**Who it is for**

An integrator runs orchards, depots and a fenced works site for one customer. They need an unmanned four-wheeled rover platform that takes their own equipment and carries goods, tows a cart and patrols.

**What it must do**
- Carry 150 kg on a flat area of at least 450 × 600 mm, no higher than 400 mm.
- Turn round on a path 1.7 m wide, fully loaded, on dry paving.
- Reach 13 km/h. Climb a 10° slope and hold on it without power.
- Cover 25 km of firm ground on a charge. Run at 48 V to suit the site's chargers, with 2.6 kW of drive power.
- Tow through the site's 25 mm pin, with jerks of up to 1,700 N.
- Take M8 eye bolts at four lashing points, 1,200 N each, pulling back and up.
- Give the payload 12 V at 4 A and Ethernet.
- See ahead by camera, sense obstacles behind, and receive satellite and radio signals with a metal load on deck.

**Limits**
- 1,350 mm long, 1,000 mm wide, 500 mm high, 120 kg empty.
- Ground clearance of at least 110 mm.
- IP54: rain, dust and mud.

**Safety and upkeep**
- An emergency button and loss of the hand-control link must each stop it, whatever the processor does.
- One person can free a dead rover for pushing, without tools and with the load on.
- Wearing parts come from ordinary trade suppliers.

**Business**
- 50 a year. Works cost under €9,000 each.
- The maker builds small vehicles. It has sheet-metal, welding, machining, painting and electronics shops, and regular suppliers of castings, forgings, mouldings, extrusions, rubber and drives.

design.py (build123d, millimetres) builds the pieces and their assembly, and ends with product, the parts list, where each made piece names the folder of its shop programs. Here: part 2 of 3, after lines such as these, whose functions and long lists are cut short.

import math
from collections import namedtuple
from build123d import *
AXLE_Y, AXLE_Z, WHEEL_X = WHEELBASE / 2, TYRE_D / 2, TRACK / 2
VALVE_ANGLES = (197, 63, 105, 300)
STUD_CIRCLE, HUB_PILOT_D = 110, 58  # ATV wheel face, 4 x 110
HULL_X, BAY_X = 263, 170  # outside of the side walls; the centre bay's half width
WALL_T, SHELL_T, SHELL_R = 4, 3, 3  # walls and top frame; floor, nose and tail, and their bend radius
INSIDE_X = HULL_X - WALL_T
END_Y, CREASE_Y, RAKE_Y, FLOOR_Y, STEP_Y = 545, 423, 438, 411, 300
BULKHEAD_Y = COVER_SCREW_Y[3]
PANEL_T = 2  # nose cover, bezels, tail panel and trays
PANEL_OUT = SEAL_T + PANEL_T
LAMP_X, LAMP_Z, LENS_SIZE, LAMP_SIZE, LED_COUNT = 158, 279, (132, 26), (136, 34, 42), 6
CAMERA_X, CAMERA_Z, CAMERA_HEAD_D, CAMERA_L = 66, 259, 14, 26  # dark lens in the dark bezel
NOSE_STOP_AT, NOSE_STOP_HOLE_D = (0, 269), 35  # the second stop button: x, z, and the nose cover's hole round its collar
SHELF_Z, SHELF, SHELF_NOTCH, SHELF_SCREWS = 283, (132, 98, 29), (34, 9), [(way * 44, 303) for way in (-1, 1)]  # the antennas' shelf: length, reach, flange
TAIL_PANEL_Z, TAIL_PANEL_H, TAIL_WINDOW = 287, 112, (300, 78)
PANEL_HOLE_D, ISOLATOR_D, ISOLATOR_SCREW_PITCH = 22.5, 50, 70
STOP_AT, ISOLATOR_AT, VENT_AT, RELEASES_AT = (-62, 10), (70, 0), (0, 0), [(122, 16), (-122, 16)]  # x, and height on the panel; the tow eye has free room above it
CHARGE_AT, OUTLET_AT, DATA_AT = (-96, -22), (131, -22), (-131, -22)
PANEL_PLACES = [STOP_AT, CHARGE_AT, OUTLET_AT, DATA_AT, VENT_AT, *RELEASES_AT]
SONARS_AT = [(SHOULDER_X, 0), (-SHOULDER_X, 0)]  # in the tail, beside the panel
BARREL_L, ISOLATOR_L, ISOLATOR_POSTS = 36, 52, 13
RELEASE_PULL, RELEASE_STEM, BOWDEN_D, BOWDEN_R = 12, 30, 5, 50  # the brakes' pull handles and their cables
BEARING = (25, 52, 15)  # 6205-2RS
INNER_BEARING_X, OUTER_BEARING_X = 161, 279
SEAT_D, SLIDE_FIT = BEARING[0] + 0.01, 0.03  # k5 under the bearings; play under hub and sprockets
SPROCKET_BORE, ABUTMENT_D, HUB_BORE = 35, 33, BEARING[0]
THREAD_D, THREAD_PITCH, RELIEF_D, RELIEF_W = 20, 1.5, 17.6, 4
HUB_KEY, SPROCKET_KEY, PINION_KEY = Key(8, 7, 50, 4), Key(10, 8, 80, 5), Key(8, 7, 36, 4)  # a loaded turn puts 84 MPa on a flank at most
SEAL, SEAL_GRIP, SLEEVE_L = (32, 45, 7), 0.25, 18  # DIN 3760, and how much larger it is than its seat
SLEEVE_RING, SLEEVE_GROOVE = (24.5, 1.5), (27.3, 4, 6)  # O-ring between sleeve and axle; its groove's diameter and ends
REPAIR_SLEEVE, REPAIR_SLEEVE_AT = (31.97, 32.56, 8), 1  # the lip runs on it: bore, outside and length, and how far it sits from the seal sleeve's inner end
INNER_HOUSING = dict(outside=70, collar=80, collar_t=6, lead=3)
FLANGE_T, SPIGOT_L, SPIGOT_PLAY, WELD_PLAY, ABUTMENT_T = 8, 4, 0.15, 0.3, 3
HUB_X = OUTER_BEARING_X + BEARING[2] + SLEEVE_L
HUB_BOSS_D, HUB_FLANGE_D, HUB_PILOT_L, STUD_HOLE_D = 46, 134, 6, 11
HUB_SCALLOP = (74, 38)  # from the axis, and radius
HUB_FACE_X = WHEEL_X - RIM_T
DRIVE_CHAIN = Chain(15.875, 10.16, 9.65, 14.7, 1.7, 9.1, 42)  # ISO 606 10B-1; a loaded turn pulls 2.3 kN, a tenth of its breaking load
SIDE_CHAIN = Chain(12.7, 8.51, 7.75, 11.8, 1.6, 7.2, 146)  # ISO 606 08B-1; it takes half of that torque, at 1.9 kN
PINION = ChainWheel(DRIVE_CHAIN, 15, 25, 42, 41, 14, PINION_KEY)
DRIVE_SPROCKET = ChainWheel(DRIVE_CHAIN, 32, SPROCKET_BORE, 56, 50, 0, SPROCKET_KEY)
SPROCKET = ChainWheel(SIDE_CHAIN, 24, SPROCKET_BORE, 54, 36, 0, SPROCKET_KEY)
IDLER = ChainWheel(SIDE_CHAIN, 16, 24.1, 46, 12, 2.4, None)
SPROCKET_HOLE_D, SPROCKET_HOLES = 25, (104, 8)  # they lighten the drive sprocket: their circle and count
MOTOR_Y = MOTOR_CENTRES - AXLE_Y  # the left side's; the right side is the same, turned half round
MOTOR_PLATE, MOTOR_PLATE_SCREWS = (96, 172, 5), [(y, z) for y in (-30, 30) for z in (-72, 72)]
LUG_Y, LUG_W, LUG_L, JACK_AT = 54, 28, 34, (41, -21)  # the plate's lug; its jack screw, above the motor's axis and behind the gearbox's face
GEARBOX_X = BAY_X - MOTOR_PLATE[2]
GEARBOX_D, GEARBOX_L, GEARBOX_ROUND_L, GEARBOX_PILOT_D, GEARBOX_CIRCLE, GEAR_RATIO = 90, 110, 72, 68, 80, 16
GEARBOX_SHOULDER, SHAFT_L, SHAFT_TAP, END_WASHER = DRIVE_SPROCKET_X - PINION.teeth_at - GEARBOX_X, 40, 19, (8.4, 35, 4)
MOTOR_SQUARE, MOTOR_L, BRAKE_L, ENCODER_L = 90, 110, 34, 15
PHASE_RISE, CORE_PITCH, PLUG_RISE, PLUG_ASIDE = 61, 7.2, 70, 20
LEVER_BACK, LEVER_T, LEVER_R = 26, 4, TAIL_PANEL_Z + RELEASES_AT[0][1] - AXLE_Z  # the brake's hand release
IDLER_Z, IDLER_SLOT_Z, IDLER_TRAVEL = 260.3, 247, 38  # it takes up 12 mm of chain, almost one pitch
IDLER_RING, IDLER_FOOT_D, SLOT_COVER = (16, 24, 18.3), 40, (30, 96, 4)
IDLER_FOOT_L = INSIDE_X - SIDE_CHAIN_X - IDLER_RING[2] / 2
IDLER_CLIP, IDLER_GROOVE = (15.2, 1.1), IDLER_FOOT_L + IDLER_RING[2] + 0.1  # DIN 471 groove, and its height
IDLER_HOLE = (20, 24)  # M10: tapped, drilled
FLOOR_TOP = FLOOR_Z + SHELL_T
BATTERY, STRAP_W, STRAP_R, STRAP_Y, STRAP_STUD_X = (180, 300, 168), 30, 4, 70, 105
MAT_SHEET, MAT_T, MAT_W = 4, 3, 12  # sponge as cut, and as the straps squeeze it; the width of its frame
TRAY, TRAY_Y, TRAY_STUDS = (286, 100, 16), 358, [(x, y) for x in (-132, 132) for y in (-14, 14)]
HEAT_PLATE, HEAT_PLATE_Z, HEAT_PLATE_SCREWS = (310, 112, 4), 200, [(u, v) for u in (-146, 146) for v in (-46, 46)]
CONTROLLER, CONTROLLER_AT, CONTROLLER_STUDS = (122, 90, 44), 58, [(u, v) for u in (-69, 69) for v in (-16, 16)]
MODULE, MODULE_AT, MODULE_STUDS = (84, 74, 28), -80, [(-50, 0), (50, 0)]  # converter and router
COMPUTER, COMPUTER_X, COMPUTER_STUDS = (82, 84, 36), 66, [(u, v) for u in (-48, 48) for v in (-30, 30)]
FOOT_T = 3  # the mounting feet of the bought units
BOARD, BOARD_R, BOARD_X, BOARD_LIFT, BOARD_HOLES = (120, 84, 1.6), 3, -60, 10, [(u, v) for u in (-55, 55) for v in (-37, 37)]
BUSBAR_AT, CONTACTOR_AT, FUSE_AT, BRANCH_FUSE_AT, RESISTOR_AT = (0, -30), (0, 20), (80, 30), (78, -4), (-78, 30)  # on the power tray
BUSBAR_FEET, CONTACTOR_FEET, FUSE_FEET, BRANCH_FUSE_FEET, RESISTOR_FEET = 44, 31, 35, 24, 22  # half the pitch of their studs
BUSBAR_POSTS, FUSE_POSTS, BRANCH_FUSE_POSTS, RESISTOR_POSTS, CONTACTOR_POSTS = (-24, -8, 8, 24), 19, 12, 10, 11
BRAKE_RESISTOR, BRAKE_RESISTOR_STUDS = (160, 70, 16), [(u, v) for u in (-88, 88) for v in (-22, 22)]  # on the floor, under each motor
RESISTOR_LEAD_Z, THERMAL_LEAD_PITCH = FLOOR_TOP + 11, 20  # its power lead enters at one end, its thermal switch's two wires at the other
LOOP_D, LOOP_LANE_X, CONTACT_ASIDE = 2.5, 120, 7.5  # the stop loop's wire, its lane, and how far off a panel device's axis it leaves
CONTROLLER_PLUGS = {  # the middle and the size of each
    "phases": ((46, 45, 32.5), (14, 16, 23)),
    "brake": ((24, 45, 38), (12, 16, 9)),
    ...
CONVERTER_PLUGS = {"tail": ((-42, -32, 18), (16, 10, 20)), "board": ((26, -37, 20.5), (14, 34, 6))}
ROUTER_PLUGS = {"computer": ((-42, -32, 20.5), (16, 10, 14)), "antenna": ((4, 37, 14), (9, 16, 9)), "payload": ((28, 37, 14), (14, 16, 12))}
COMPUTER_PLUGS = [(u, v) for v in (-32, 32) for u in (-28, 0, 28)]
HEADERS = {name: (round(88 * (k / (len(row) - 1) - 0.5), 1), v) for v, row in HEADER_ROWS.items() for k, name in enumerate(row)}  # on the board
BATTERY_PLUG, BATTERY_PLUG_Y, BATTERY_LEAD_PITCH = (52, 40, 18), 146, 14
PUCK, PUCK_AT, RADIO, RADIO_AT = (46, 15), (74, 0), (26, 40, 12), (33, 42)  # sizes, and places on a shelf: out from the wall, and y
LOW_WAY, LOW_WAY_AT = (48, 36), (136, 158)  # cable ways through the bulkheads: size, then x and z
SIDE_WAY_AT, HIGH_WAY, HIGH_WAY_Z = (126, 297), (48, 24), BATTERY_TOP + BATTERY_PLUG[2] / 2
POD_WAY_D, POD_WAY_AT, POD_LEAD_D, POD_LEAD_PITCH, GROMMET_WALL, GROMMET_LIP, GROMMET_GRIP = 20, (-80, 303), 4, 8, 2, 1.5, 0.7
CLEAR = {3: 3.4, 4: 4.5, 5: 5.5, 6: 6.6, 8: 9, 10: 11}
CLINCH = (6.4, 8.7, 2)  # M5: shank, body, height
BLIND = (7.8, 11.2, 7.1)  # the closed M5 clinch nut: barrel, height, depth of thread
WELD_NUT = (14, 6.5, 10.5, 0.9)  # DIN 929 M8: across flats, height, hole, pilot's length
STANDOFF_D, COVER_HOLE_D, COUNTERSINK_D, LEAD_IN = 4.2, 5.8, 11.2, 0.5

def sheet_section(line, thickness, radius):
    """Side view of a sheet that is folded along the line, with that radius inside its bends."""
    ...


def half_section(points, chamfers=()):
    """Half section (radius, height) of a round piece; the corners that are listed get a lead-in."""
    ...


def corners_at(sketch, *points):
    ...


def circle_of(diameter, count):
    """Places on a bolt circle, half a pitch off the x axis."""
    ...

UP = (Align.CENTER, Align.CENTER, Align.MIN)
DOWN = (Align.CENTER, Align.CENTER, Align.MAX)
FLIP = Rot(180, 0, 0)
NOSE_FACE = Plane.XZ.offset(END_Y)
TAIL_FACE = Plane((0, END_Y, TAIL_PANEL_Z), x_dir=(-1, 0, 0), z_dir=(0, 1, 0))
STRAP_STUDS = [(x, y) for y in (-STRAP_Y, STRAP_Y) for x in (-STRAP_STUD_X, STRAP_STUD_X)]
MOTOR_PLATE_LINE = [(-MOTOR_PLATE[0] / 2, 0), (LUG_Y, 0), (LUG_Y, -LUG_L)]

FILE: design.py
def inner_housing_section(stock=0):
    """stock: what is left in its bore until the hull is welded. z = 0 lies on the inner wall."""
    sizes, bore = INNER_HOUSING, BEARING[1] / 2 - stock
    low, high = INNER_BEARING_X - BAY_X - sizes["lead"], INNER_BEARING_X - BAY_X + BEARING[2] + sizes["lead"]
    outside = [(sizes["outside"] / 2, low), (sizes["outside"] / 2, -sizes["collar_t"]), (sizes["collar"] / 2, -sizes["collar_t"]), (sizes["collar"] / 2, 0), (sizes["outside"] / 2, 0), (sizes["outside"] / 2, high)]
    with BuildSketch(Plane.XZ) as section:
        Polygon(*outside, (bore, high), (bore, low + stock + 1), (bore + stock + 1, low), align=None)
        chamfer(corners_at(section, outside[0], outside[-1]), LEAD_IN)
    return section.sketch


def make_inner_housing():
    """Welded into the inner wall, and bored in line with the outer housing's seat. Its bearing floats."""
    with BuildPart() as housing:
        revolve(inner_housing_section(), axis=Axis.Z)
    return housing.part


def make_seal_sleeve():
    with BuildPart() as sleeve:
        revolve(half_section([(HUB_BORE / 2, 0), (SEAL[0] / 2, 0), (SEAL[0] / 2, SLEEVE_L), (HUB_BORE / 2, SLEEVE_L)], chamfers=range(4)), axis=Axis.Z)
        groove_d, low, high = SLEEVE_GROOVE
        with Locations((0, 0, low)):
            Cylinder(groove_d / 2, high - low, align=UP, mode=Mode.SUBTRACT)
    return sleeve.part


def keyway_top(bore, key):
    """From the axis to the roof of a hub's keyway."""
    return bore / 2 - key.depth + key.height + 0.3


def make_hub():
    """z = 0 is the wheel's face."""
    back = HUB_X - HUB_FACE_X
    outside = [(HUB_BOSS_D / 2, back), (HUB_BOSS_D / 2, -FLANGE_T - 5), (HUB_BOSS_D / 2 + 5, -FLANGE_T), (HUB_FLANGE_D / 2, -FLANGE_T), (HUB_FLANGE_D / 2, 0), (HUB_PILOT_D / 2, 0), (HUB_PILOT_D / 2, HUB_PILOT_L)]
    with BuildPart() as hub:
        revolve(half_section([*outside, (HUB_BORE / 2, HUB_PILOT_L), (HUB_BORE / 2, back)], chamfers=(0, 3, 4, 6, 7, 8)), axis=Axis.Z)
        with Locations(circle_of(STUD_CIRCLE, 4)):
            Hole(STUD_HOLE_D / 2)
        with PolarLocations(HUB_SCALLOP[0], 4):
            Hole(HUB_SCALLOP[1])
        Box(keyway_top(HUB_BORE, HUB_KEY), HUB_KEY.width, -3 * back, align=(Align.MIN, Align.CENTER, Align.CENTER), mode=Mode.SUBTRACT)
    return hub.part


def make_wheel_stud():
    """M10 with a knurled neck; z = 0 is under its head."""
    with BuildPart() as stud:
        neck = STUD_HOLE_D / 2 + 0.03
        revolve(half_section([(0, -4), (8, -4), (8, 0), (neck, 0), (neck, FLANGE_T - 1), (5, FLANGE_T - 0.5), (5, 28), (0, 28)], chamfers=(1, 6)), axis=Axis.Z)
    return stud.part


def make_ring(bore, outside, width, edge=0.3):
    """A bearing's ring."""
    with BuildPart() as ring:
        with BuildSketch():
            Circle(outside / 2)
            Circle(bore / 2, mode=Mode.SUBTRACT)
        extrude(amount=width)
        chamfer(ring.edges().filter_by(GeomType.CIRCLE).filter_by(lambda e: round(2 * e.radius, 1) in BEARING[:2]), edge)
    return ring.part


def make_lip_seal():
    bore, outside, width = REPAIR_SLEEVE[1] / 2, (SEAL[1] + SEAL_GRIP) / 2, SEAL[2]
    with BuildPart() as seal:
        revolve(half_section([(outside, 0), (outside, width), (bore + 0.5, width), (bore + 1, 4), (bore - 0.15, 2.2), (bore - 0.15, 1.8), (bore + 1, 0.6), (bore + 2.5, 0.6), (bore + 2.5, 5), (outside - 2, 5), (outside - 2, 0)], chamfers=(1,)), axis=Axis.Z)
    return seal.part


def make_o_ring(bore, cord):
    with BuildPart() as ring:
        Torus((bore + cord) / 2, cord / 2)
    return ring.part


def make_circlip(bore, outside, thickness):
    with BuildPart() as clip:
        with BuildSketch():
            Circle(outside / 2)
            Circle(bore / 2, mode=Mode.SUBTRACT)
            Rectangle(outside, outside / 8, align=(Align.MIN, Align.CENTER), mode=Mode.SUBTRACT)
        extrude(amount=thickness)
    return clip.part


def make_bearing_nut():
    with BuildPart() as nut:
        revolve(half_section([(THREAD_D / 2, 0), (15, 0), (16, 1), (16, 6.5), (13.5, 9.6), (THREAD_D / 2, 9.6)]), axis=Axis.Z)
        with PolarLocations(16, 4):
            Box(4, 4, 20, mode=Mode.SUBTRACT)
    return nut.part


def make_key(sizes):
    """It stands on x = 0 and lies along z."""
    with BuildPart() as key:
        with BuildSketch(Plane.YZ):
            SlotOverall(sizes.length, sizes.width, rotation=90)
        extrude(amount=sizes.height)
    return key.part


# ================================================================ chain drive
def pitch_radius(wheel):
    return wheel.chain.pitch / 2 / math.sin(math.pi / wheel.teeth)


def tip_diameter(wheel):
    return round(2 * pitch_radius(wheel) + 0.6 * wheel.chain.roller)


def tooth_gap(wheel):
    """The ISO 606 gap on the +x axis: the roller's seat and two flanks, run on past the tips."""
    pitch, roller = wheel.chain.pitch, wheel.chain.roller
    seat_r, flank_r, half = 0.515 * roller, 0.12 * roller * (wheel.teeth + 2), (125 - 90 / wheel.teeth) / 2
    root = (pitch_radius(wheel) - 0.505 * roller, 0)
    with BuildSketch() as gap:
        with BuildLine():
            seat = JernArc(root, (0, 1), seat_r, -half)
            flank = JernArc(seat @ 1, seat % 1, flank_r, math.degrees(0.7 * roller / flank_r))
            Polyline(flank @ 1, (root[0] + pitch, (flank @ 1).Y), (root[0] + pitch, 0))
            mirror(about=Plane.XZ)
        make_face()
    return gap.sketch


def make_chain_wheel(wheel):
    """Its hub stands on z = 0; the keyway lies in line with a gap."""
    bore, hub, tip, low, high = wheel.bore / 2, wheel.hub_d / 2, tip_diameter(wheel) / 2, wheel.teeth_at, wheel.teeth_at + wheel.chain.tooth_w
    foot = [(hub, 0), (hub, low)] if low else []
    plate = [(tip - 5, low), (tip, low + 1), (tip, high - 1), (tip - 5, high), (hub, high)]
    with BuildPart() as part:
        revolve(half_section([(bore, 0), *foot, *plate, (hub, wheel.length), (bore, wheel.length)], chamfers=(0, -2, -1, *[1] * bool(foot))), axis=Axis.Z)
        with BuildSketch(Plane.XY.offset(low)):
            with PolarLocations(0, wheel.teeth):
                add(tooth_gap(wheel))
        extrude(amount=wheel.chain.tooth_w, mode=Mode.SUBTRACT)
        if wheel.key:
            Box(keyway_top(wheel.bore, wheel.key), wheel.key.width, wheel.length, align=(Align.MIN, Align.CENTER, Align.MIN), mode=Mode.SUBTRACT)
    return part.part


def make_sprocket():
    return make_chain_wheel(SPROCKET)


def make_drive_sprocket():
    with BuildPart() as sprocket:
        add(make_chain_wheel(DRIVE_SPROCKET))
        with Locations(circle_of(*SPROCKET_HOLES)):
            Hole(SPROCKET_HOLE_D / 2)
    return sprocket.part


def make_pinion():
    """Its teeth lie near the gearbox; a screw in the shaft's end clamps it against the shoulder."""
    return make_chain_wheel(PINION)


def chain_run(chain, wheels, start=180):
    """A chain round wheels (y, z, radius, links in a turn), listed anticlockwise, with a pin at the angle `start` on the first.
    A wheel that presses on it from outside has a negative radius.
    It gives the pins' places, and for each wheel the angle of a pin that lies on it."""
    normals = []
    for (y0, z0, r0, _), (y1, z1, r1, _) in zip(wheels, wheels[1:] + wheels[:1]):
        angle = math.atan2(z1 - z0, y1 - y0) - math.acos((r0 - r1) / math.hypot(y1 - y0, z1 - z0))
        normals.append((angle - math.pi) % math.tau + math.pi)
    turns = [math.radians(start), *normals, math.radians(start + 360)]
    on = lambda wheel, angle: Vector(wheel[0] + wheel[2] * math.cos(angle), wheel[1] + wheel[2] * math.sin(angle))
    pins, phases, count = [], [], 0
    for k, wheel in enumerate(wheels + wheels[:1]):
        step = math.tau / wheel[3]
        phases.append(math.degrees(turns[k] + (len(pins) - count) * step))
        end = count + (turns[k + 1] - turns[k]) / step
        pins += [on(wheel, turns[k] + (n - count) * step) for n in range(len(pins), math.ceil(end))]
        if k < len(wheels):
            a, b = on(wheel, turns[k + 1]), on((wheels + wheels)[k + 1], turns[k + 1])
            count = end + (b - a).length / chain.pitch
            pins += [a + (b - a).normalized() * (n - end) * chain.pitch for n in range(len(pins), math.ceil(count))]
    return pins[: chain.links], phases[:-1]


def in_run(y, z, wheel, way=1):
    return y, z, way * pitch_radius(wheel), way * wheel.teeth


def nearest_tooth(wheel, phase, angle):
    return phase + round((angle - phase) * wheel.teeth / 360) * 360 / wheel.teeth


SIDE_PINS, SIDE_PHASES = chain_run(SIDE_CHAIN, [in_run(-AXLE_Y, AXLE_Z, SPROCKET), in_run(AXLE_Y, AXLE_Z, SPROCKET), in_run(0, IDLER_Z, IDLER, -1)])
AXLE_ANGLES = [nearest_tooth(SPROCKET, SIDE_PHASES[k % 2], angle) for k, angle in enumerate(VALVE_ANGLES)]
DRIVE_PINS, DRIVE_PHASES = chain_run(DRIVE_CHAIN, [in_run(-AXLE_Y, AXLE_Z, DRIVE_SPROCKET), in_run(MOTOR_Y, AXLE_Z, PINION)], nearest_tooth(DRIVE_SPROCKET, AXLE_ANGLES[0], 180))


def make_chain(sizes, pins):
    """Roller chain with straight plates, inner and outer links in turn."""
    links = [Pos((a + b) / 2) * Rot(0, 0, math.degrees(math.atan2((b - a).Y, (b - a).X))) for a, b in zip(pins, pins[1:] + pins[:1])]
    with BuildPart() as chain:
        with BuildSketch():
            with Locations(pins):
                Circle(sizes.roller / 2)
        extrude(amount=sizes.inside / 2, both=True)
        for layer in (0, 1):
            low = sizes.inside / 2 + layer * sizes.link_t
            with BuildSketch(Plane.XY.offset(low), Plane.XY.offset(-low - sizes.link_t)):
                with Locations(links[layer::2]):
                    SlotCenterToCenter(sizes.pitch, sizes.link_h - layer)
            extrude(amount=sizes.link_t)
    return chain.part


def make_idler_pin():
    """z = 0 is clamped to the side wall."""
    pin, groove, (tapped, drilled) = (IDLER_RING[0] - SLIDE_FIT) / 2, IDLER_GROOVE, IDLER_HOLE
    end = groove + IDLER_CLIP[1] + 3
    outside = [(IDLER_FOOT_D / 2, 0), (IDLER_FOOT_D / 2, IDLER_FOOT_L), (pin, IDLER_FOOT_L), (pin, groove), (IDLER_CLIP[0] / 2, groove), (IDLER_CLIP[0] / 2, groove + IDLER_CLIP[1]), (pin, groove + IDLER_CLIP[1]), (pin, end)]
    with BuildPart() as idler_pin:
        revolve(half_section([*outside, (0, end), (0, drilled + 1.5), (8.5 / 2, drilled), (8.5 / 2, tapped), (10 / 2, tapped), (10 / 2, 0)], chamfers=(0, 1, 7)), axis=Axis.Z)
    return idler_pin.part


def make_slot_cover():
    """It goes with the idler's screw, and keeps the side wall's slot shut wherever that is set."""
    with BuildPart() as cover:
        with BuildSketch():
            RectangleRounded(*SLOT_COVER[:2], 6)
            Circle(CLEAR[10] / 2, mode=Mode.SUBTRACT)
        extrude(amount=SLOT_COVER[2])
    return cover.part


def make_motor_plate():
    """A jack screw in its lug draws it along the inner wall's slots, which is y, and so tensions the short chain. x points down."""
    length, height, thickness = MOTOR_PLATE
    with BuildPart() as plate:
        extrude(sheet_section(MOTOR_PLATE_LINE, thickness, thickness), amount=height / 2, both=True)
        with BuildSketch():
            RectangleRounded(height, length, 8)
            with Locations((-JACK_AT[0], LUG_Y)):
                Rectangle(LUG_W, LUG_W)
            Circle(GEARBOX_PILOT_D / 2 + 0.15, mode=Mode.SUBTRACT)
            with Locations(circle_of(GEARBOX_CIRCLE, 4)):
                Circle(CLEAR[6] / 2, mode=Mode.SUBTRACT)
            with Locations([(z, y) for y, z in MOTOR_PLATE_SCREWS]):
                Circle(WELD_NUT[2] / 2, mode=Mode.SUBTRACT)
        extrude(amount=LUG_L, both=True, mode=Mode.INTERSECT)
        with Locations(Pos(-JACK_AT[0], LUG_Y, JACK_AT[1]) * Rot(90, 0, 0)):
            Hole(WELD_NUT[2] / 2, thickness)
    return plate.part


# ================================================================ gearmotor, bought as one unit; z = 0 is the gearbox's face
MOTOR_END = -GEARBOX_L - MOTOR_L
BRAKE_END = MOTOR_END - BRAKE_L
CARRIER_END, SHAFT_END = 12 - GEARBOX_ROUND_L, GEARBOX_SHOULDER + SHAFT_L
MOTOR_PLUGS = {"phases": (0, PHASE_RISE, -GEARBOX_L - 40), "brake": (PLUG_ASIDE, PLUG_RISE, MOTOR_END - 1), "encoder": (-PLUG_ASIDE, PLUG_RISE, BRAKE_END - 2)}
LEVER_PIVOT = Pos(0, 0, MOTOR_END - LEVER_BACK)
UNDER_PLUG = (Align.CENTER, Align.MAX, Align.MAX)


def make_gearbox():
    with BuildPart() as gearbox:
        outside = [(GEARBOX_PILOT_D / 2, 3), (GEARBOX_PILOT_D / 2, 0), (GEARBOX_D / 2, 0), (GEARBOX_D / 2, -22), (GEARBOX_D / 2 - 1, -22), (GEARBOX_D / 2 - 1, -GEARBOX_ROUND_L), (9.55, -GEARBOX_ROUND_L)]
        revolve(half_section([*outside, (9.55, CARRIER_END), (31, CARRIER_END), (31, -20), (17.55, -20), (17.55, 3)], chamfers=(0, 2)), axis=Axis.Z)
        with BuildSketch(Plane.XY.offset(-GEARBOX_ROUND_L)):
            RectangleRounded(GEARBOX_D, GEARBOX_D, 16)
            Circle(20, mode=Mode.SUBTRACT)
        extrude(amount=GEARBOX_ROUND_L - GEARBOX_L)
        with Locations(circle_of(GEARBOX_CIRCLE, 4)):
            Cylinder(6 / 2, 15, align=DOWN, mode=Mode.SUBTRACT)
    return gearbox.part


def make_gearbox_output():
    """Planet carrier and keyed shaft, with M8 in its end."""
    shaft = (PINION.bore - SLIDE_FIT) / 2
    with BuildPart() as output:
        revolve(half_section([(0, CARRIER_END + 1), (30, CARRIER_END + 1), (30, -20.1), (17.5, -20.1), (17.5, GEARBOX_SHOULDER), (shaft, GEARBOX_SHOULDER), (shaft, SHAFT_END), (0, SHAFT_END)], chamfers=(6,)), axis=Axis.Z)
        with Locations((0, 0, SHAFT_END)):
            Cylinder(8 / 2, SHAFT_TAP, align=DOWN, mode=Mode.SUBTRACT)
        with Locations((PINION.bore / 2 - PINION_KEY.depth, 0, SHAFT_END - SHAFT_L / 2)):
            add(make_key(PINION_KEY), mode=Mode.SUBTRACT)
    return output.part


def make_motor():
    with BuildPart() as motor:
        with BuildSketch(Plane.XY.offset(-GEARBOX_L)):
            RectangleRounded(MOTOR_SQUARE, MOTOR_SQUARE, 14)
        extrude(amount=-MOTOR_L)
        with Locations((0, 0, -GEARBOX_L - MOTOR_L / 2)), GridLocations(MOTOR_SQUARE, 10, 2, 5):  # cooling grooves
            Box(6, 4, MOTOR_L - 28, mode=Mode.SUBTRACT)
        with Locations(Pos(MOTOR_PLUGS["phases"]) * Pos(0, 8)):
            Box(28, 30, 36, align=UNDER_PLUG)
        revolve(half_section([(0, -GEARBOX_L), (9.55, -GEARBOX_L), (9.55, -GEARBOX_L - 14), (22.5, -GEARBOX_L - 14), (22.5, MOTOR_END + 12), (6.05, MOTOR_END + 12), (6.05, MOTOR_END), (0, MOTOR_END)]), axis=Axis.Z, mode=Mode.SUBTRACT)
    return motor.part


def make_motor_rotor():
    """Shaft, magnets, brake disc and encoder disc."""
    steps = [(19, CARRIER_END + 0.5, -GEARBOX_L - 14.1), (44, -GEARBOX_L - 14.1, MOTOR_END + 12.1), (12, MOTOR_END + 12.1, MOTOR_END - 6), (58, MOTOR_END - 6, MOTOR_END - 12), (12, MOTOR_END - 12, BRAKE_END - 7), (36, BRAKE_END - 7, BRAKE_END - 8)]
    with BuildPart() as rotor:
        revolve(half_section([(0, steps[0][1]), *((d / 2, z) for d, *ends in steps for z in ends), (0, steps[-1][2])]), axis=Axis.Z)
    return rotor.part


def make_brake():
    """Spring-applied, with its plug, and a post that takes the sheath of the release cable."""
    with BuildPart() as brake:
        revolve(half_section([(39, MOTOR_END), (39, BRAKE_END), (7, BRAKE_END), (7, MOTOR_END - 12.3), (30, MOTOR_END - 12.3), (30, MOTOR_END - 5.7), (7, MOTOR_END - 5.7), (7, MOTOR_END)], chamfers=(1,)), axis=Axis.Z)
        with Locations(Pos(MOTOR_PLUGS["brake"]) * Pos(0, 6)):
            Box(12, 48, 14, align=UNDER_PLUG)
        with BuildSketch(Plane.XY.offset(MOTOR_END - 1)):
            with Locations((0, LEVER_R + 6)):
                Rectangle(12, LEVER_R - 30, align=(Align.CENTER, Align.MAX))
            with Locations((0, LEVER_R)):
                Circle(BOWDEN_D / 2 + 0.1, mode=Mode.SUBTRACT)
        extrude(amount=-LEVER_T)
        with Locations(LEVER_PIVOT), GridLocations(2 * 39, 0, 2, 1):
            Cylinder(LEVER_T / 2 - 0.2, 10, rotation=(0, 90, 0), mode=Mode.SUBTRACT)
    return brake.part


def make_brake_lever():
    """The hand release: a yoke on two pins, which the brake's springs return."""
    with BuildPart() as lever:
        with BuildSketch(LEVER_PIVOT):
            Circle(45)
            Rectangle(10, LEVER_R + 5, align=(Align.CENTER, Align.MIN))
            Circle(41, mode=Mode.SUBTRACT)
            with Locations((0, -5)):
                Rectangle(100, 50, align=(Align.CENTER, Align.MAX), mode=Mode.SUBTRACT)
        extrude(amount=LEVER_T / 2, both=True)
        with Locations(LEVER_PIVOT), GridLocations(2 * 39, 0, 2, 1):
            Cylinder(LEVER_T / 2 - 0.25, 9.8, rotation=(0, 90, 0))
    return lever.part


def make_encoder():
    with BuildPart() as encoder:
        end = BRAKE_END - ENCODER_L
        revolve(half_section([(30, BRAKE_END), (30, end), (0, end), (0, end + 3), (20, end + 3), (20, BRAKE_END)], chamfers=(1,)), axis=Axis.Z)
        with Locations(Pos(MOTOR_PLUGS["encoder"]) * Pos(0, 6)):
            Box(12, 60, 12, align=UNDER_PLUG)
    return encoder.part


# ================================================================ carriers of the electrics
def channel_line(width, height):
    return [(-width / 2, height), (-width / 2, 0), (width / 2, 0), (width / 2, height)]


BATTERY_TRAY_LINE = channel_line(BATTERY[1] + 2 * PANEL_T + 2, 26)
TRAY_LINE = channel_line(*TRAY[1:])
STRAP_HALF = [(-STRAP_STUD_X - 12, 0), (-BATTERY[0] / 2 - 2, 0), (-BATTERY[0] / 2 - 2, MAT_T + BATTERY[2])]
STRAP_LINE = STRAP_HALF + [(-u, v) for u, v in STRAP_HALF[::-1]]
POWER_STUDS = [(x + way * half, y) for (x, y), half in ((BUSBAR_AT, BUSBAR_FEET), (CONTACTOR_AT, CONTACTOR_FEET), (FUSE_AT, FUSE_FEET), (BRANCH_FUSE_AT, BRANCH_FUSE_FEET), (RESISTOR_AT, RESISTOR_FEET)) for way in (-1, 1)]
COMPUTER_PLACES = [(COMPUTER_X + u, v) for u, v in COMPUTER_STUDS]
BOARD_PLACES = [(BOARD_X + u, v) for u, v in BOARD_HOLES]
HEAT_PLATE_STUDS = [(CONTROLLER_AT + u, v) for u, v in CONTROLLER_STUDS] + [(MODULE_AT + u, v) for u, v in MODULE_STUDS]


def make_tray(line, length, holes):
    """A shallow channel with holes (diameter, places) in its web."""
    with BuildPart() as tray:
        extrude(sheet_section(line, PANEL_T, PANEL_T), amount=length / 2, both=True)
        for diameter, places in holes:
            with Locations(places):
                Hole(diameter / 2)
    return tray.part


def make_battery_tray():
    return make_tray(BATTERY_TRAY_LINE, 2 * (STRAP_STUD_X + 12), [(CLEAR[6] + 0.4, STRAP_STUDS)])


def make_power_tray():
    return make_tray(TRAY_LINE, TRAY[0], [(CLEAR[6] + 0.4, TRAY_STUDS), (4, POWER_STUDS)])


def make_computer_tray():
    return make_tray(TRAY_LINE, TRAY[0], [(CLEAR[6] + 0.4, TRAY_STUDS), (4, COMPUTER_PLACES), (STANDOFF_D, BOARD_PLACES)])


def make_battery_mat():
    with BuildPart() as mat:
        with BuildSketch():
            RectangleRounded(BATTERY[0] - 8, BATTERY[1] - 8, MAT_W + 4)
            offset(amount=-MAT_W, mode=Mode.SUBTRACT)
        extrude(amount=MAT_SHEET)
    return mat.part


def make_battery_strap():
    """A hat that spans y and is turned across the hull."""
    with BuildPart() as strap:
        extrude(sheet_section(STRAP_LINE, PANEL_T, STRAP_R), amount=STRAP_W / 2, both=True)
        with GridLocations(0, 2 * STRAP_STUD_X, 1, 2):
            Hole(CLEAR[6] / 2 + 0.5)
    return strap.part


def make_heat_plate():
    """It lies flat on the inner wall, on heat paste; that wall is welded to floor, nose and tail, which shed the heat."""
    with BuildPart() as plate:
        with BuildSketch():
            RectangleRounded(*HEAT_PLATE[:2], 6)
            with Locations(HEAT_PLATE_SCREWS):
                Circle(CLEAR[5] / 2, mode=Mode.SUBTRACT)
            with Locations(HEAT_PLATE_STUDS):
                Circle(4 / 2, mode=Mode.SUBTRACT)
        extrude(amount=HEAT_PLATE[2])
    return plate.part


def make_control_board():
    with BuildPart() as board:
        with BuildSketch():
            RectangleRounded(*BOARD[:2], BOARD_R)
            with Locations(BOARD_HOLES):
                Circle(3.2 / 2, mode=Mode.SUBTRACT)
        extrude(amount=BOARD[2])
    return board.part


# ================================================================ bought electrics
def make_unit(case, studs, plugs=(), posts=(), post_d=6):
    """A cased unit on a foot plate with M4 holes. plugs: blocks (middle, size); posts: terminal studs (x, y, top)."""
    with BuildPart() as unit:
        with BuildSketch():
            RectangleRounded(2 * max(u for u, _ in studs) + 12, case[1], 3)
            with Locations(studs):
                Circle(CLEAR[4] / 2, mode=Mode.SUBTRACT)
        extrude(amount=FOOT_T)
        with BuildSketch():
            RectangleRounded(*case[:2], 3)
        extrude(amount=case[2])
        for middle, size in plugs:
            with Locations(middle):
                Box(*size)
        for x, y, top in posts:
            with Locations((x, y, case[2])):
                Cylinder(post_d / 2, top - case[2], align=UP)
    return unit.part


def pair(half):
    return [(-half, 0), (half, 0)]


def make_controller():
    """Plugs for the motor along its top edge, for supply and CAN along the bottom one, and for the brake resistor at one end."""
    return make_unit(CONTROLLER, CONTROLLER_STUDS, CONTROLLER_PLUGS.values())


def make_converter():
    return make_unit(MODULE, MODULE_STUDS, CONVERTER_PLUGS.values())


def make_router():
    return make_unit(MODULE, MODULE_STUDS, ROUTER_PLUGS.values())


def make_brake_resistor():
    return make_unit(BRAKE_RESISTOR, BRAKE_RESISTOR_STUDS)


def make_computer():
    fins = [((u, 0, COMPUTER[2] + 3), (2, 40, 6)) for u in range(-35, 36, 7)]
    return make_unit(COMPUTER, COMPUTER_STUDS, fins + [((u, v, COMPUTER[2] + 4), (14, 9, 8)) for u, v in COMPUTER_PLUGS])


def make_busbar():
    return make_unit((70, 20, 18), pair(BUSBAR_FEET), posts=[(u, 0, 36) for u in BUSBAR_POSTS])


def make_fuse():
    return make_unit((56, 24, 22), pair(FUSE_FEET), [((0, 0, 25), (16, 16, 6))], [(u, 0, 36) for u, _ in pair(FUSE_POSTS)])


def make_branch_fuse():
    return make_unit((34, 14, 15), pair(BRANCH_FUSE_FEET), [((0, 0, 18), (12, 4, 6))], [(u, 0, 22) for u, _ in pair(BRANCH_FUSE_POSTS)], post_d=3)


def make_resistor():
    return make_unit((30, 16, 15), pair(RESISTOR_FEET), posts=[(u, 0, 22) for u, _ in pair(RESISTOR_POSTS)], post_d=2.5)


def make_contactor():
    return make_unit((44, 44, 54), pair(CONTACTOR_FEET), [((-25, -14, 40), (8, 10, 10))], [(0, v, 72) for v, _ in pair(CONTACTOR_POSTS)], post_d=8)


def make_battery():
    """Cased pack with a sunk handle, and its plug on the lid."""
    with BuildPart() as battery:
        Box(*BATTERY, align=UP)
        fillet(battery.edges().filter_by(Axis.Y) + battery.edges().filter_by(Axis.Z), 4)
        with Locations((0, 0, BATTERY[2])):
            with GridLocations(44, 0, 2, 1):
                Box(26, 100, 22, align=DOWN, mode=Mode.SUBTRACT)
            with Locations((0, BATTERY_PLUG_Y, 0)):
                Box(*BATTERY_PLUG, align=(Align.CENTER, Align.MAX, Align.MIN))
    return battery.part


def make_panel_device(head, length):
    """head: its half section outside the panel; an M22 barrel of that length lies behind."""
    with BuildPart() as device:
        revolve(half_section([(0, -length), (11, -length), (11, 0), *head], chamfers=(1,)), axis=Axis.Z)
    return device.part


def make_stop_mushroom():
    with BuildPart() as mushroom:
        revolve(half_section([(0, 12), (9, 12), (9, 20), (20, 20), (20, 26), (12, 31), (0, 32)]), axis=Axis.Z)
    return mushroom.part


def make_release_guide():
    """The brake's pull handle runs in it, and locks when it is pulled out."""
    chamber = [(6.1, RELEASE_PULL + 4 - RELEASE_STEM), (6.1, -RELEASE_STEM), (BOWDEN_D / 2 + 0.1, -RELEASE_STEM), (BOWDEN_D / 2 + 0.1, -BARREL_L)]
    with BuildPart() as guide:
        revolve(half_section([(11, -BARREL_L), (11, 0), (14, 0), (14, 3), (9, 8), (4.05, 8), (4.05, chamber[0][1]), *chamber], chamfers=(0,)), axis=Axis.Z)
    return guide.part


def make_release_handle():
    with BuildPart() as handle:
        revolve(half_section([(0, -RELEASE_STEM), (6, -RELEASE_STEM), (6, 4 - RELEASE_STEM), (4, 4 - RELEASE_STEM), (4, 28), (0, 28)]), axis=Axis.Z)
        with BuildSketch(Plane.YZ):
            with Locations((0, 28)):
                Circle(6)
        extrude(amount=22, both=True)
    return handle.part


def make_panel_nut():
    with BuildPart() as nut:
        with BuildSketch():
            RegularPolygon(25 / 2, 6, major_radius=False)
            Circle(22 / 2, mode=Mode.SUBTRACT)
        extrude(amount=4)
    return nut.part


def make_isolator():
    with BuildPart() as isolator:
        with BuildSketch():
            SlotCenterToCenter(ISOLATOR_SCREW_PITCH, 16)
            Circle(ISOLATOR_D / 2 + 4)
            with Locations(pair(ISOLATOR_SCREW_PITCH / 2)):
                Circle(CLEAR[5] / 2, mode=Mode.SUBTRACT)
        extrude(amount=4)
        Cylinder(ISOLATOR_D / 2, ISOLATOR_L - 14, align=DOWN)
        with Locations(pair(ISOLATOR_POSTS)):
            Cylinder(8 / 2, ISOLATOR_L, align=DOWN)
        Cylinder(18, 12, align=UP)
        Box(10, 42, 28, align=UP)
    return isolator.part


def make_camera():
    """Flush bullet camera on an M12 barrel."""
    with BuildPart() as camera:
        revolve(half_section([(0, -CAMERA_L), (6, -CAMERA_L), (6, 0), (CAMERA_HEAD_D / 2, 0), (CAMERA_HEAD_D / 2, PANEL_OUT), (0, PANEL_OUT + 0.6)], chamfers=(1,)), axis=Axis.Z)
    return camera.part


def make_puck():
    with BuildPart() as puck:
        Cylinder(PUCK[0] / 2, PUCK[1], align=UP)
        fillet(puck.edges().sort_by(Axis.Z)[-1], 4)
    return puck.part


def make_radio():
    with BuildPart() as radio:
        Box(*RADIO, align=UP)
        fillet(radio.edges().filter_by(Axis.Z), 3)
    return radio.part


def make_grommet(size, radius, wall):
    """Rubber edging for a hole of that size in a wall of that thickness."""
    with BuildPart() as grommet:
        for grow, half, mode in ((GROMMET_LIP, wall / 2 + 1.5, Mode.ADD), (GROMMET_LIP + 1, wall / 2, Mode.SUBTRACT), (0, wall / 2, Mode.ADD), (-GROMMET_WALL, wall, Mode.SUBTRACT)):
            with BuildSketch():
                if size[0] == 2 * radius:
                    Circle(radius + grow)
                else:
                    RectangleRounded(size[0] + 2 * grow, size[1] + 2 * grow, radius + grow)
            extrude(amount=half + 1 if grow < 0 else half, both=True, mode=mode)
    return grommet.part


def make_blind_grommet(d, leads=()):
    """It closes a hole in the side wall, and seals on the leads that pass it."""
    half, waist, lip = WALL_T / 2, d / 2 + GROMMET_GRIP, d / 2 + GROMMET_GRIP + GROMMET_LIP
    with BuildPart() as grommet:
        revolve(half_section([(0, -half - 2), (d / 2 - 1, -half - 2), (lip, -half), (waist, -half), (waist, half), (lip + 1, half), (lip, half + 2), (0, half + 2)]), axis=Axis.Z)
        for place in leads:
            with Locations(place):
                Hole(POD_LEAD_D / 2)
    return grommet.part


# ================================================================ fasteners
def make_screw(d, length, head):
    """head: its half section above z = 0. The key's socket is sunk in its top."""
    top = head[-1][1]
    with BuildPart() as screw:
        revolve(half_section([(0, -length), (d / 2, -length), *head, (0, top)], chamfers=(1,)), axis=Axis.Z)
        with BuildSketch(Plane.XY.offset(top)):
            RegularPolygon(0.31 * d, 6, major_radius=False)
        extrude(amount=-0.4 * d, mode=Mode.SUBTRACT)
    return screw.part

def make_cap_screw(d, length):
    head = {3: 5.5, 5: 8.5, 6: 10, 8: 13, 10: 16}[d] / 2
    return make_screw(d, length, [(d / 2, 0), (head, 0), (head, 0.9 * d), (0.9 * head, d)])


def make_button_screw(d, length):
    return make_screw(d, length, [(d / 2, 0), (0.95 * d, 0), (0.95 * d, 0.08 * d), (0.86 * d, 0.22 * d), (0.38 * d, 0.55 * d)])


def make_flush_screw(d, length):
    return make_screw(d, length, [(d / 2, (d - COUNTERSINK_D) / 2), (COUNTERSINK_D / 2, 0)])


def make_set_screw(d, length):
    return make_screw(d, length, [(d / 2, 0)])


def make_nut(d, flats, height, collar=0):
    with BuildPart() as nut:
        with BuildSketch():
            RegularPolygon(flats / 2, 6, major_radius=False)
        extrude(amount=height)
        if collar:
            with Locations((0, 0, height)):
                Cone(0.47 * flats, 0.4 * flats, collar - height, align=UP)
        Hole(d / 2)
    return nut.part


def make_washer(bore, outside, thickness):
    with BuildPart() as washer:
        Cylinder(outside / 2, thickness, align=UP)
        Hole(bore / 2)
    return washer.part


def make_clinch_nut(d=5):
    shank, body, height = CLINCH
    with BuildPart() as nut:
        revolve(half_section([(d / 2, -0.9), (shank / 2, -0.9), (shank / 2, 0), (body / 2, 0), (body / 2, height), (d / 2, height)]), axis=Axis.Z)
    return nut.part


def make_blind_nut(d=5):
    """A clinch nut with a closed end, for the skin: no water passes its thread."""
    (shank, body, height), (barrel, length, depth) = CLINCH, BLIND
    outside = [(shank / 2, -0.9), (shank / 2, 0), (body / 2, 0), (body / 2, height), (barrel / 2, height), (barrel / 2, length), (0, length)]
    with BuildPart() as nut:
        revolve(half_section([*outside, (0, length - 1), (0.4 * d, length - 2), (0.4 * d, depth), (d / 2, depth), (d / 2, -0.9)], chamfers=(5,)), axis=Axis.Z)
    return nut.part


def make_weld_nut():
    flats, height, hole, pilot = WELD_NUT
    with BuildPart() as nut:
        add(make_nut(8, flats, height))
        Cylinder(hole / 2 - 0.1, pilot, align=DOWN)
        Hole(8 / 2)
    return nut.part


def make_stud(d, length):
    with BuildPart() as stud:
        revolve(half_section([(0, 0), (d / 2, 0), (d / 2, length), (0, length)], chamfers=(2,)), axis=Axis.Z)
    return stud.part


# ================================================================ places
def across(y, z, x=0):
    """A frame whose z points out of the left side."""
    return Plane.YZ.location * Pos(y, z, x)


def rise(z, turn=0):
    return Pos(0, 0, z) * Rot(0, 0, turn)


def spread(frames, places, z=0, then=Location()):
    """The same places in each of the frames."""
    return [frame * Pos(u, v, z) * then for frame in frames for u, v in places]


SIDES = [Location(), Rot(0, 0, 180)]  # left, right
CORNERS = ["front left", "rear left", "rear right", "front right"]  # the first of each side is next to its motor
STATIONS = [side * across(y, AXLE_Z) for side in SIDES for y in (-AXLE_Y, AXLE_Y)]
AXLES = [station * rise(0, angle) for station, angle in zip(STATIONS, AXLE_ANGLES)]
GEARMOTORS = [side * across(MOTOR_Y, AXLE_Z, GEARBOX_X) for side in SIDES]
JACKS = [frame * Pos(0, *JACK_AT) * Rot(0, 90, 0) for frame in GEARMOTORS]  # z points to the bulkhead
OUTPUTS = [frame * rise(0, DRIVE_PHASES[1]) for frame in GEARMOTORS]
IDLERS = [side * across(0, IDLER_Z, INSIDE_X) * FLIP for side in SIDES]
WALLS = [side * across(0, 0) for side in SIDES]
HEAT_PLATES = [side * Plane((BAY_X, 0, HEAT_PLATE_Z), x_dir=(0, -1, 0), z_dir=(-1, 0, 0)).location for side in SIDES]
CONTROLLERS = spread(HEAT_PLATES, [(CONTROLLER_AT, 0)], HEAT_PLATE[2])
MODULES = spread(HEAT_PLATES, [(MODULE_AT, 0)], HEAT_PLATE[2])
COMPUTER_TRAY, POWER_TRAY = Pos(0, -TRAY_Y, FLOOR_TOP), Pos(0, TRAY_Y, FLOOR_TOP)
UNIT_STUDS = spread(HEAT_PLATES, HEAT_PLATE_STUDS) + spread([POWER_TRAY], POWER_STUDS) + spread([COMPUTER_TRAY], COMPUTER_PLACES)
ON_POWER_TRAY = range(2 * len(HEAT_PLATE_STUDS) + 1, len(UNIT_STUDS) - len(COMPUTER_PLACES) + 1)  # the studs' numbers
ON_COMPUTER_TRAY = range(ON_POWER_TRAY.stop, len(UNIT_STUDS) + 1)
NOSE, TAIL = NOSE_FACE.location, TAIL_FACE.location
LAMPS = spread([NOSE], [(LAMP_X, LAMP_Z), (-LAMP_X, LAMP_Z)], -SHELL_T)
CAMERAS = spread([NOSE], [(CAMERA_X, CAMERA_Z), (-CAMERA_X, CAMERA_Z)])
PANEL_DEVICES = spread([TAIL], [(-x, z) for x, z in PANEL_PLACES], PANEL_OUT)
SONARS = spread([TAIL], [(-x, z) for x, z in SONARS_AT])
STOPS = [PANEL_DEVICES[0], NOSE * Pos(*NOSE_STOP_AT)]  # on the tail's panel, and on the nose itself
ISOLATOR = TAIL * Pos(-ISOLATOR_AT[0], ISOLATOR_AT[1])
PUCKS, BESIDE_PUCKS = ([Pos(way * (HULL_X + out), y, SHELF_Z) for way in (1, -1)] for out, y in (PUCK_AT, RADIO_AT))
SIDE_WALLS = ["Side wall-1", "Right side wall-1"]


def copies(name, *numbers):
    return [f"{name}-{n}" for n in numbers]


def batch(name, size, index=0, count=1):
    """Copies that come in batches of that size: the index-th batch, or several in a row."""
    return copies(name, *range(index * size + 1, (index + count) * size + 1))


def put(names, way=None, travel=40):
    step = {"put": [names] if isinstance(names, str) else names}
    return step | {"from": [round(v, 4) for v in way], "travel": travel} if way else step


def lead_in(names, *moves):
    """The moves run from the place outward."""
    return put(names) | {"path": [list(move) for move in moves]}


def from_bay(names, way, inward, near):
    """Down into the centre bay, clear of the frame's straps and ends, and then out to the wall on that side."""
    return lead_in(names, (-way * inward, 0, 0), *[(0, 30, 0)] * (abs(near.position.Y) > BULKHEAD_Y), (0, 0, 240))


def group(name, *steps):
    return {"group": name, "steps": list(steps)}


def cable(d, finish, *corners, radius=None, ends=("hull", "hull")):
    """A run through the corners, each rounded to 3.2 diameters. Where a corner has None, it keeps what the last one had."""
    points = [Vector(corners[0])]
    for corner in corners[1:]:
        points.append(Vector(*(old if new is None else new for old, new in zip(points[-1], corner))))
    ways = [(b - a).normalized() for a, b in zip(points, points[1:])]
    through = [(ends[0], points[0], ways[0])]
    for corner, before, after in zip(points[1:], ways, ways[1:]):
        back = (radius or 3.2 * d) * math.tan(math.radians(before.get_angle(after)) / 2)
        through += [("hull", corner - before * back, before), ("hull", corner + after * back, after)]
    through.append((ends[1], points[-1], ways[-1]))
    return {"d": d, "finish": finish, "through": [[body, [round(v, 2) for v in at], [round(v, 4) for v in way]] for body, at, way in through]}


def mouth(frame, plug, way, aside=0):
    """Where a lead leaves a unit's plug, that way in the unit's own axes."""
    middle, size = plug
    return (frame * Pos(*(m + w * s / 2 for m, s, w in zip(middle, size, way))) * Pos(0, 0, aside)).position


def header(name):
    return Vector(BOARD_X + HEADERS[name][0], HEADERS[name][1] - TRAY_Y, FLOOR_TOP + BOARD_LIFT + BOARD[2])


def into_header(name, z):
    """Down into a header of the control board, from that height."""
    return [(header(name).X, header(name).Y, z), header(name)]


def harness():
    """The lanes run along the inner walls, under and over the heat plates; nothing lies over the battery, its straps or their nuts."""
    red, black, grey, orange, blue, green = (f"{colour} rubber" for colour in ("red", "black", "grey", "orange", "blue", "green"))
    _, up, down, ahead, back = None, (0, 1, 0), (0, -1, 0), (1, 0, 0), (-1, 0, 0)
    tray, pack, panel_y = FLOOR_TOP + PANEL_T, HIGH_WAY_Z, END_Y + PANEL_OUT - BARREL_L
    low, high, top = LOW_WAY_AT[1] - 8, POD_WAY_AT[1], POD_WAY_AT[1] + 6.5  # the lanes' heights
    panel = lambda at, y=panel_y: (at[0], y, TAIL_PANEL_Z + at[1])
    bar_y, fuse_y, isolator_y = TRAY_Y + BUSBAR_AT[1], TRAY_Y + FUSE_AT[1], END_Y + PANEL_OUT - ISOLATOR_L
    out_y, in_y = (TRAY_Y + CONTACTOR_AT[1] + v for v, _ in pair(CONTACTOR_POSTS))
    branch_y, (branch_in, branch_out) = TRAY_Y + BRANCH_FUSE_AT[1], (BRANCH_FUSE_AT[0] + u for u, _ in pair(BRANCH_FUSE_POSTS))
    fuse_in, fuse_out = (FUSE_AT[0] + u for u, _ in pair(FUSE_POSTS))
    converter = lambda aside: mouth(MODULES[0], CONVERTER_PLUGS["tail"], back, aside)
    router = {name: mouth(MODULES[1], plug, back if name == "computer" else up) for name, plug in ROUTER_PLUGS.items()}
    ports = [Vector(COMPUTER_X + u, v + math.copysign(4.5, v) - TRAY_Y, tray + COMPUTER[2] + 4) for u, v in COMPUTER_PLUGS]
    lens_y, lamp_y = CAMERA_L - END_Y, SHELL_T + LAMP_SIZE[2] - END_Y
    far, near = (POD_WAY_AT[0] + way * POD_LEAD_PITCH / 2 for way in (-1, 1))
    from_shelf = lambda frame, half, y: [(frame * Pos(0, -half, 6)).position, (_, -52, _), (math.copysign(HULL_X + 26, frame.position.X), y, high)]
    into_port = lambda k, z: [(ports[k].X, ports[k].Y + 18, z), (_, _, ports[k].Z), ports[k]]
    runs = [
        # 48 V
        cable(7, red, (BATTERY_LEAD_PITCH, BATTERY_PLUG_Y, pack), (_, 290, _), (fuse_in, fuse_y, _), (_, _, tray + 36)),
        cable(7, black, (0, BATTERY_PLUG_Y, pack), (_, 250, _), (BUSBAR_POSTS[1], bar_y, _), (_, _, tray + 36)),
        cable(9, orange, panel(CHARGE_AT), (_, 440, _), (-BATTERY_LEAD_PITCH, 275, pack), (_, BATTERY_PLUG_Y, _)),
        cable(7, red, (fuse_out, fuse_y, tray + 36), (_, _, TAIL_PANEL_Z), (ISOLATOR_AT[0] + ISOLATOR_POSTS, 455, _), (_, isolator_y, _)),
        cable(7, red, (ISOLATOR_AT[0] - ISOLATOR_POSTS, isolator_y, TAIL_PANEL_Z), (_, 455, _), (0, in_y, _), (_, _, tray + 72)),
        cable(2, red, (RESISTOR_AT[0] + RESISTOR_POSTS, fuse_y, tray + 22), (_, _, 189), (-4, in_y, _)),
        cable(2, red, (RESISTOR_AT[0] - RESISTOR_POSTS, fuse_y, tray + 22), (_, _, 189), (-50, out_y, _), (-4, _, _)),
        cable(3, red, (branch_in, branch_y, tray + 22), (_, _, 188), (34, in_y, _), (4, _, _)),
        cable(3, black, converter(7), (_, 280, _), (BUSBAR_POSTS[2], _, _), (_, bar_y - 3, tray + 30)),
        cable(3, red, converter(2), (_, 292, _), (branch_out, _, 175), (_, branch_y, _), (_, _, tray + 22)),
        # 12 V and signals
        cable(5, grey, converter(-4.5), (_, 300, _), panel(OUTLET_AT, 400), panel(OUTLET_AT)),
        cable(5, orange, mouth(MODULES[0], CONVERTER_PLUGS["board"], ahead) + (0, 0, -13), (_, -262, _), (header("supply").X, -298, 158), *into_header("supply", 158)),
        cable(4, blue, mouth(CONTROLLERS[0], CONTROLLER_PLUGS["CAN"], ahead) + (0, 0, -5), (_, -284, _), (header("CAN left").X, -304, 166), *into_header("CAN left", 166)),
        cable(4, blue, mouth(CONTROLLERS[1], CONTROLLER_PLUGS["CAN"], back) + (0, 0, -5), (_, -270, _), (header("CAN right").X, -304, 156), *into_header("CAN right", 156)),
        cable(4, black, (-29, TRAY_Y + CONTACTOR_AT[1] - 14, tray + 40), (-145.5, _, _), (_, 318, low), (_, -256, _), (header("coil").X, -296, 156), *into_header("coil", 156)),
        cable(4, "yellow rubber", panel(STOP_AT), (_, 470, _), (-90, 420, top), (-122, 330, _), (_, -280, _), *into_header("stop", 290)),
        cable(4, "yellow rubber", (NOSE_STOP_AT[0], BARREL_L - END_Y, NOSE_STOP_AT[1]), (_, -480, _), *into_header("nose stop", 250)),
        cable(5, blue, panel(DATA_AT), (_, 460, _), (-133.5, 380, top), (_, -16, _), (router["payload"].X, router["payload"].Y, 280), router["payload"]),
        cable(5, blue, router["computer"], (_, -215, _), (ports[3].X, -262, ports[3].Z + 2), (_, -305, ports[3].Z), ports[3]),
        cable(4, black, *from_shelf(BESIDE_PUCKS[0], RADIO[1] / 2, near), (133.5, _, _), (_, -296, _), *into_header("radio", 240)),
        cable(4, black, *from_shelf(BESIDE_PUCKS[1], PUCK[0] / 2, near), (router["antenna"].X, _, _), router["antenna"]),
        cable(4, black, *from_shelf(PUCKS[0], PUCK[0] / 2, far), (140, _, _), (_, ports[5].Y + 18, _), (_, _, 250), *into_port(5, 205)),
        cable(4, black, *from_shelf(PUCKS[1], PUCK[0] / 2, far), (-140, _, _), (_, ports[4].Y + 18, _), (_, _, 225), *into_port(4, 205)),
        cable(4, orange, ports[0], (_, -419, _), (header("computer").X, _, _), *into_header("computer", ports[0].Z)),
        cable(4, grey, ports[1], (_, -432, _), (-CAMERA_X, -485, CAMERA_Z), (_, lens_y, _)),
        cable(4, grey, ports[2], (_, -432, _), (CAMERA_X, -485, CAMERA_Z), (_, lens_y, _)),
    ]
    for s, (way, side) in enumerate(((1, "left"), (-1, "right"))):
        controller, motor = CONTROLLERS[s], GEARMOTORS[s]
        runs.append(cable(4, black, (way * (LAMP_X - 58), lamp_y, LAMP_Z), (_, -460, _), *into_header(f"lamp {side}", LAMP_Z)))
        runs.append(cable(4, grey, panel(SONARS_AT[s], END_Y - BARREL_L), (_, 485, _), (way * 127.5, _, high), (_, -286, _), *into_header(f"sonar {side}", 268)))
        minus, plus = (mouth(controller, CONTROLLER_PLUGS["supply"], (-way, 0, 0), aside) + (0, 0, -5) for aside in (4.5, -4.5))
        runs.append(cable(7, black, minus, (_, bar_y, _), (way * (BUSBAR_POSTS[3] + 3), _, tray + 31)))
        runs.append(cable(7, red, plus, (_, 300, _), (_, out_y, 197), (way * 4, _, _)))
        runs.append(cable(7, grey, mouth(controller, CONTROLLER_PLUGS["resistor"], ahead), (_, -way * 196, _), (way * 100, way * MOTOR_Y, RESISTOR_LEAD_Z), (way * BRAKE_RESISTOR[0] / 2, _, _)))
        for d, finish, name, aside in [(7, orange, "phases", k * CORE_PITCH) for k in (-1, 0, 1)] + [(4, black, "brake", 0), (5, green, "encoder", 0)]:
            end = (motor * Pos(MOTOR_PLUGS[name]) * Pos(aside, 0)).position
            runs.append(cable(d, finish, mouth(controller, CONTROLLER_PLUGS[name], up, aside), (_, _, end.Z), (_, end.Y, _), end))
        lever, handle = (motor * LEVER_PIVOT * Pos(0, LEVER_R, LEVER_T / 2)).position, panel(RELEASES_AT[s], END_Y + PANEL_OUT - RELEASE_STEM)
        runs.append(cable(BOWDEN_D, "dark grey plastic", lever, (handle[0], _, _), handle, radius=BOWDEN_R, ends=(f"{side} brake lever", f"{side} release")))

    # The stop loop's way back from the tail's button: through the right and the left release, the right and the left brake resistor, to the board.
    contact = lambda at, x, z: Vector(panel(at)) + Vector(x, 0, z) * CONTACT_ASIDE
    (left, right), case_x, stop_pin = RELEASES_AT, BRAKE_RESISTOR[0] / 2, header("stop") - (LOOP_D + 1, 0, 0)
    inner_y, outer_y = (u - MOTOR_Y for u, _ in pair(THERMAL_LEAD_PITCH / 2))
    turn_x, turn_y = -case_x - 24, panel_y - 20
    loop = [
        [contact(STOP_AT, -1, 0), (_, turn_y, _), (right[0] + CONTACT_ASIDE, _, TAIL_PANEL_Z + right[1]), contact(right, 1, 0)],
        [contact(right, 0, 1), (_, turn_y - 8, _), (left[0], _, _), contact(left, 0, 1)],
        [contact(left, -1, 0), (_, outer_y, _), (_, _, RESISTOR_LEAD_Z), (case_x, _, _)],
        [(case_x, inner_y, RESISTOR_LEAD_Z), (LOOP_LANE_X, _, _), (_, 196, low), (_, -190, _), (turn_x, _, _), (_, -inner_y, RESISTOR_LEAD_Z), (-case_x, _, _)],
        [(-case_x, -outer_y, RESISTOR_LEAD_Z), (turn_x, _, _), (_, _, 166), (stop_pin.X, -300, _), (_, stop_pin.Y, _), stop_pin],
    ]
    return runs + [cable(LOOP_D, "yellow rubber", *corners) for corners in loop]
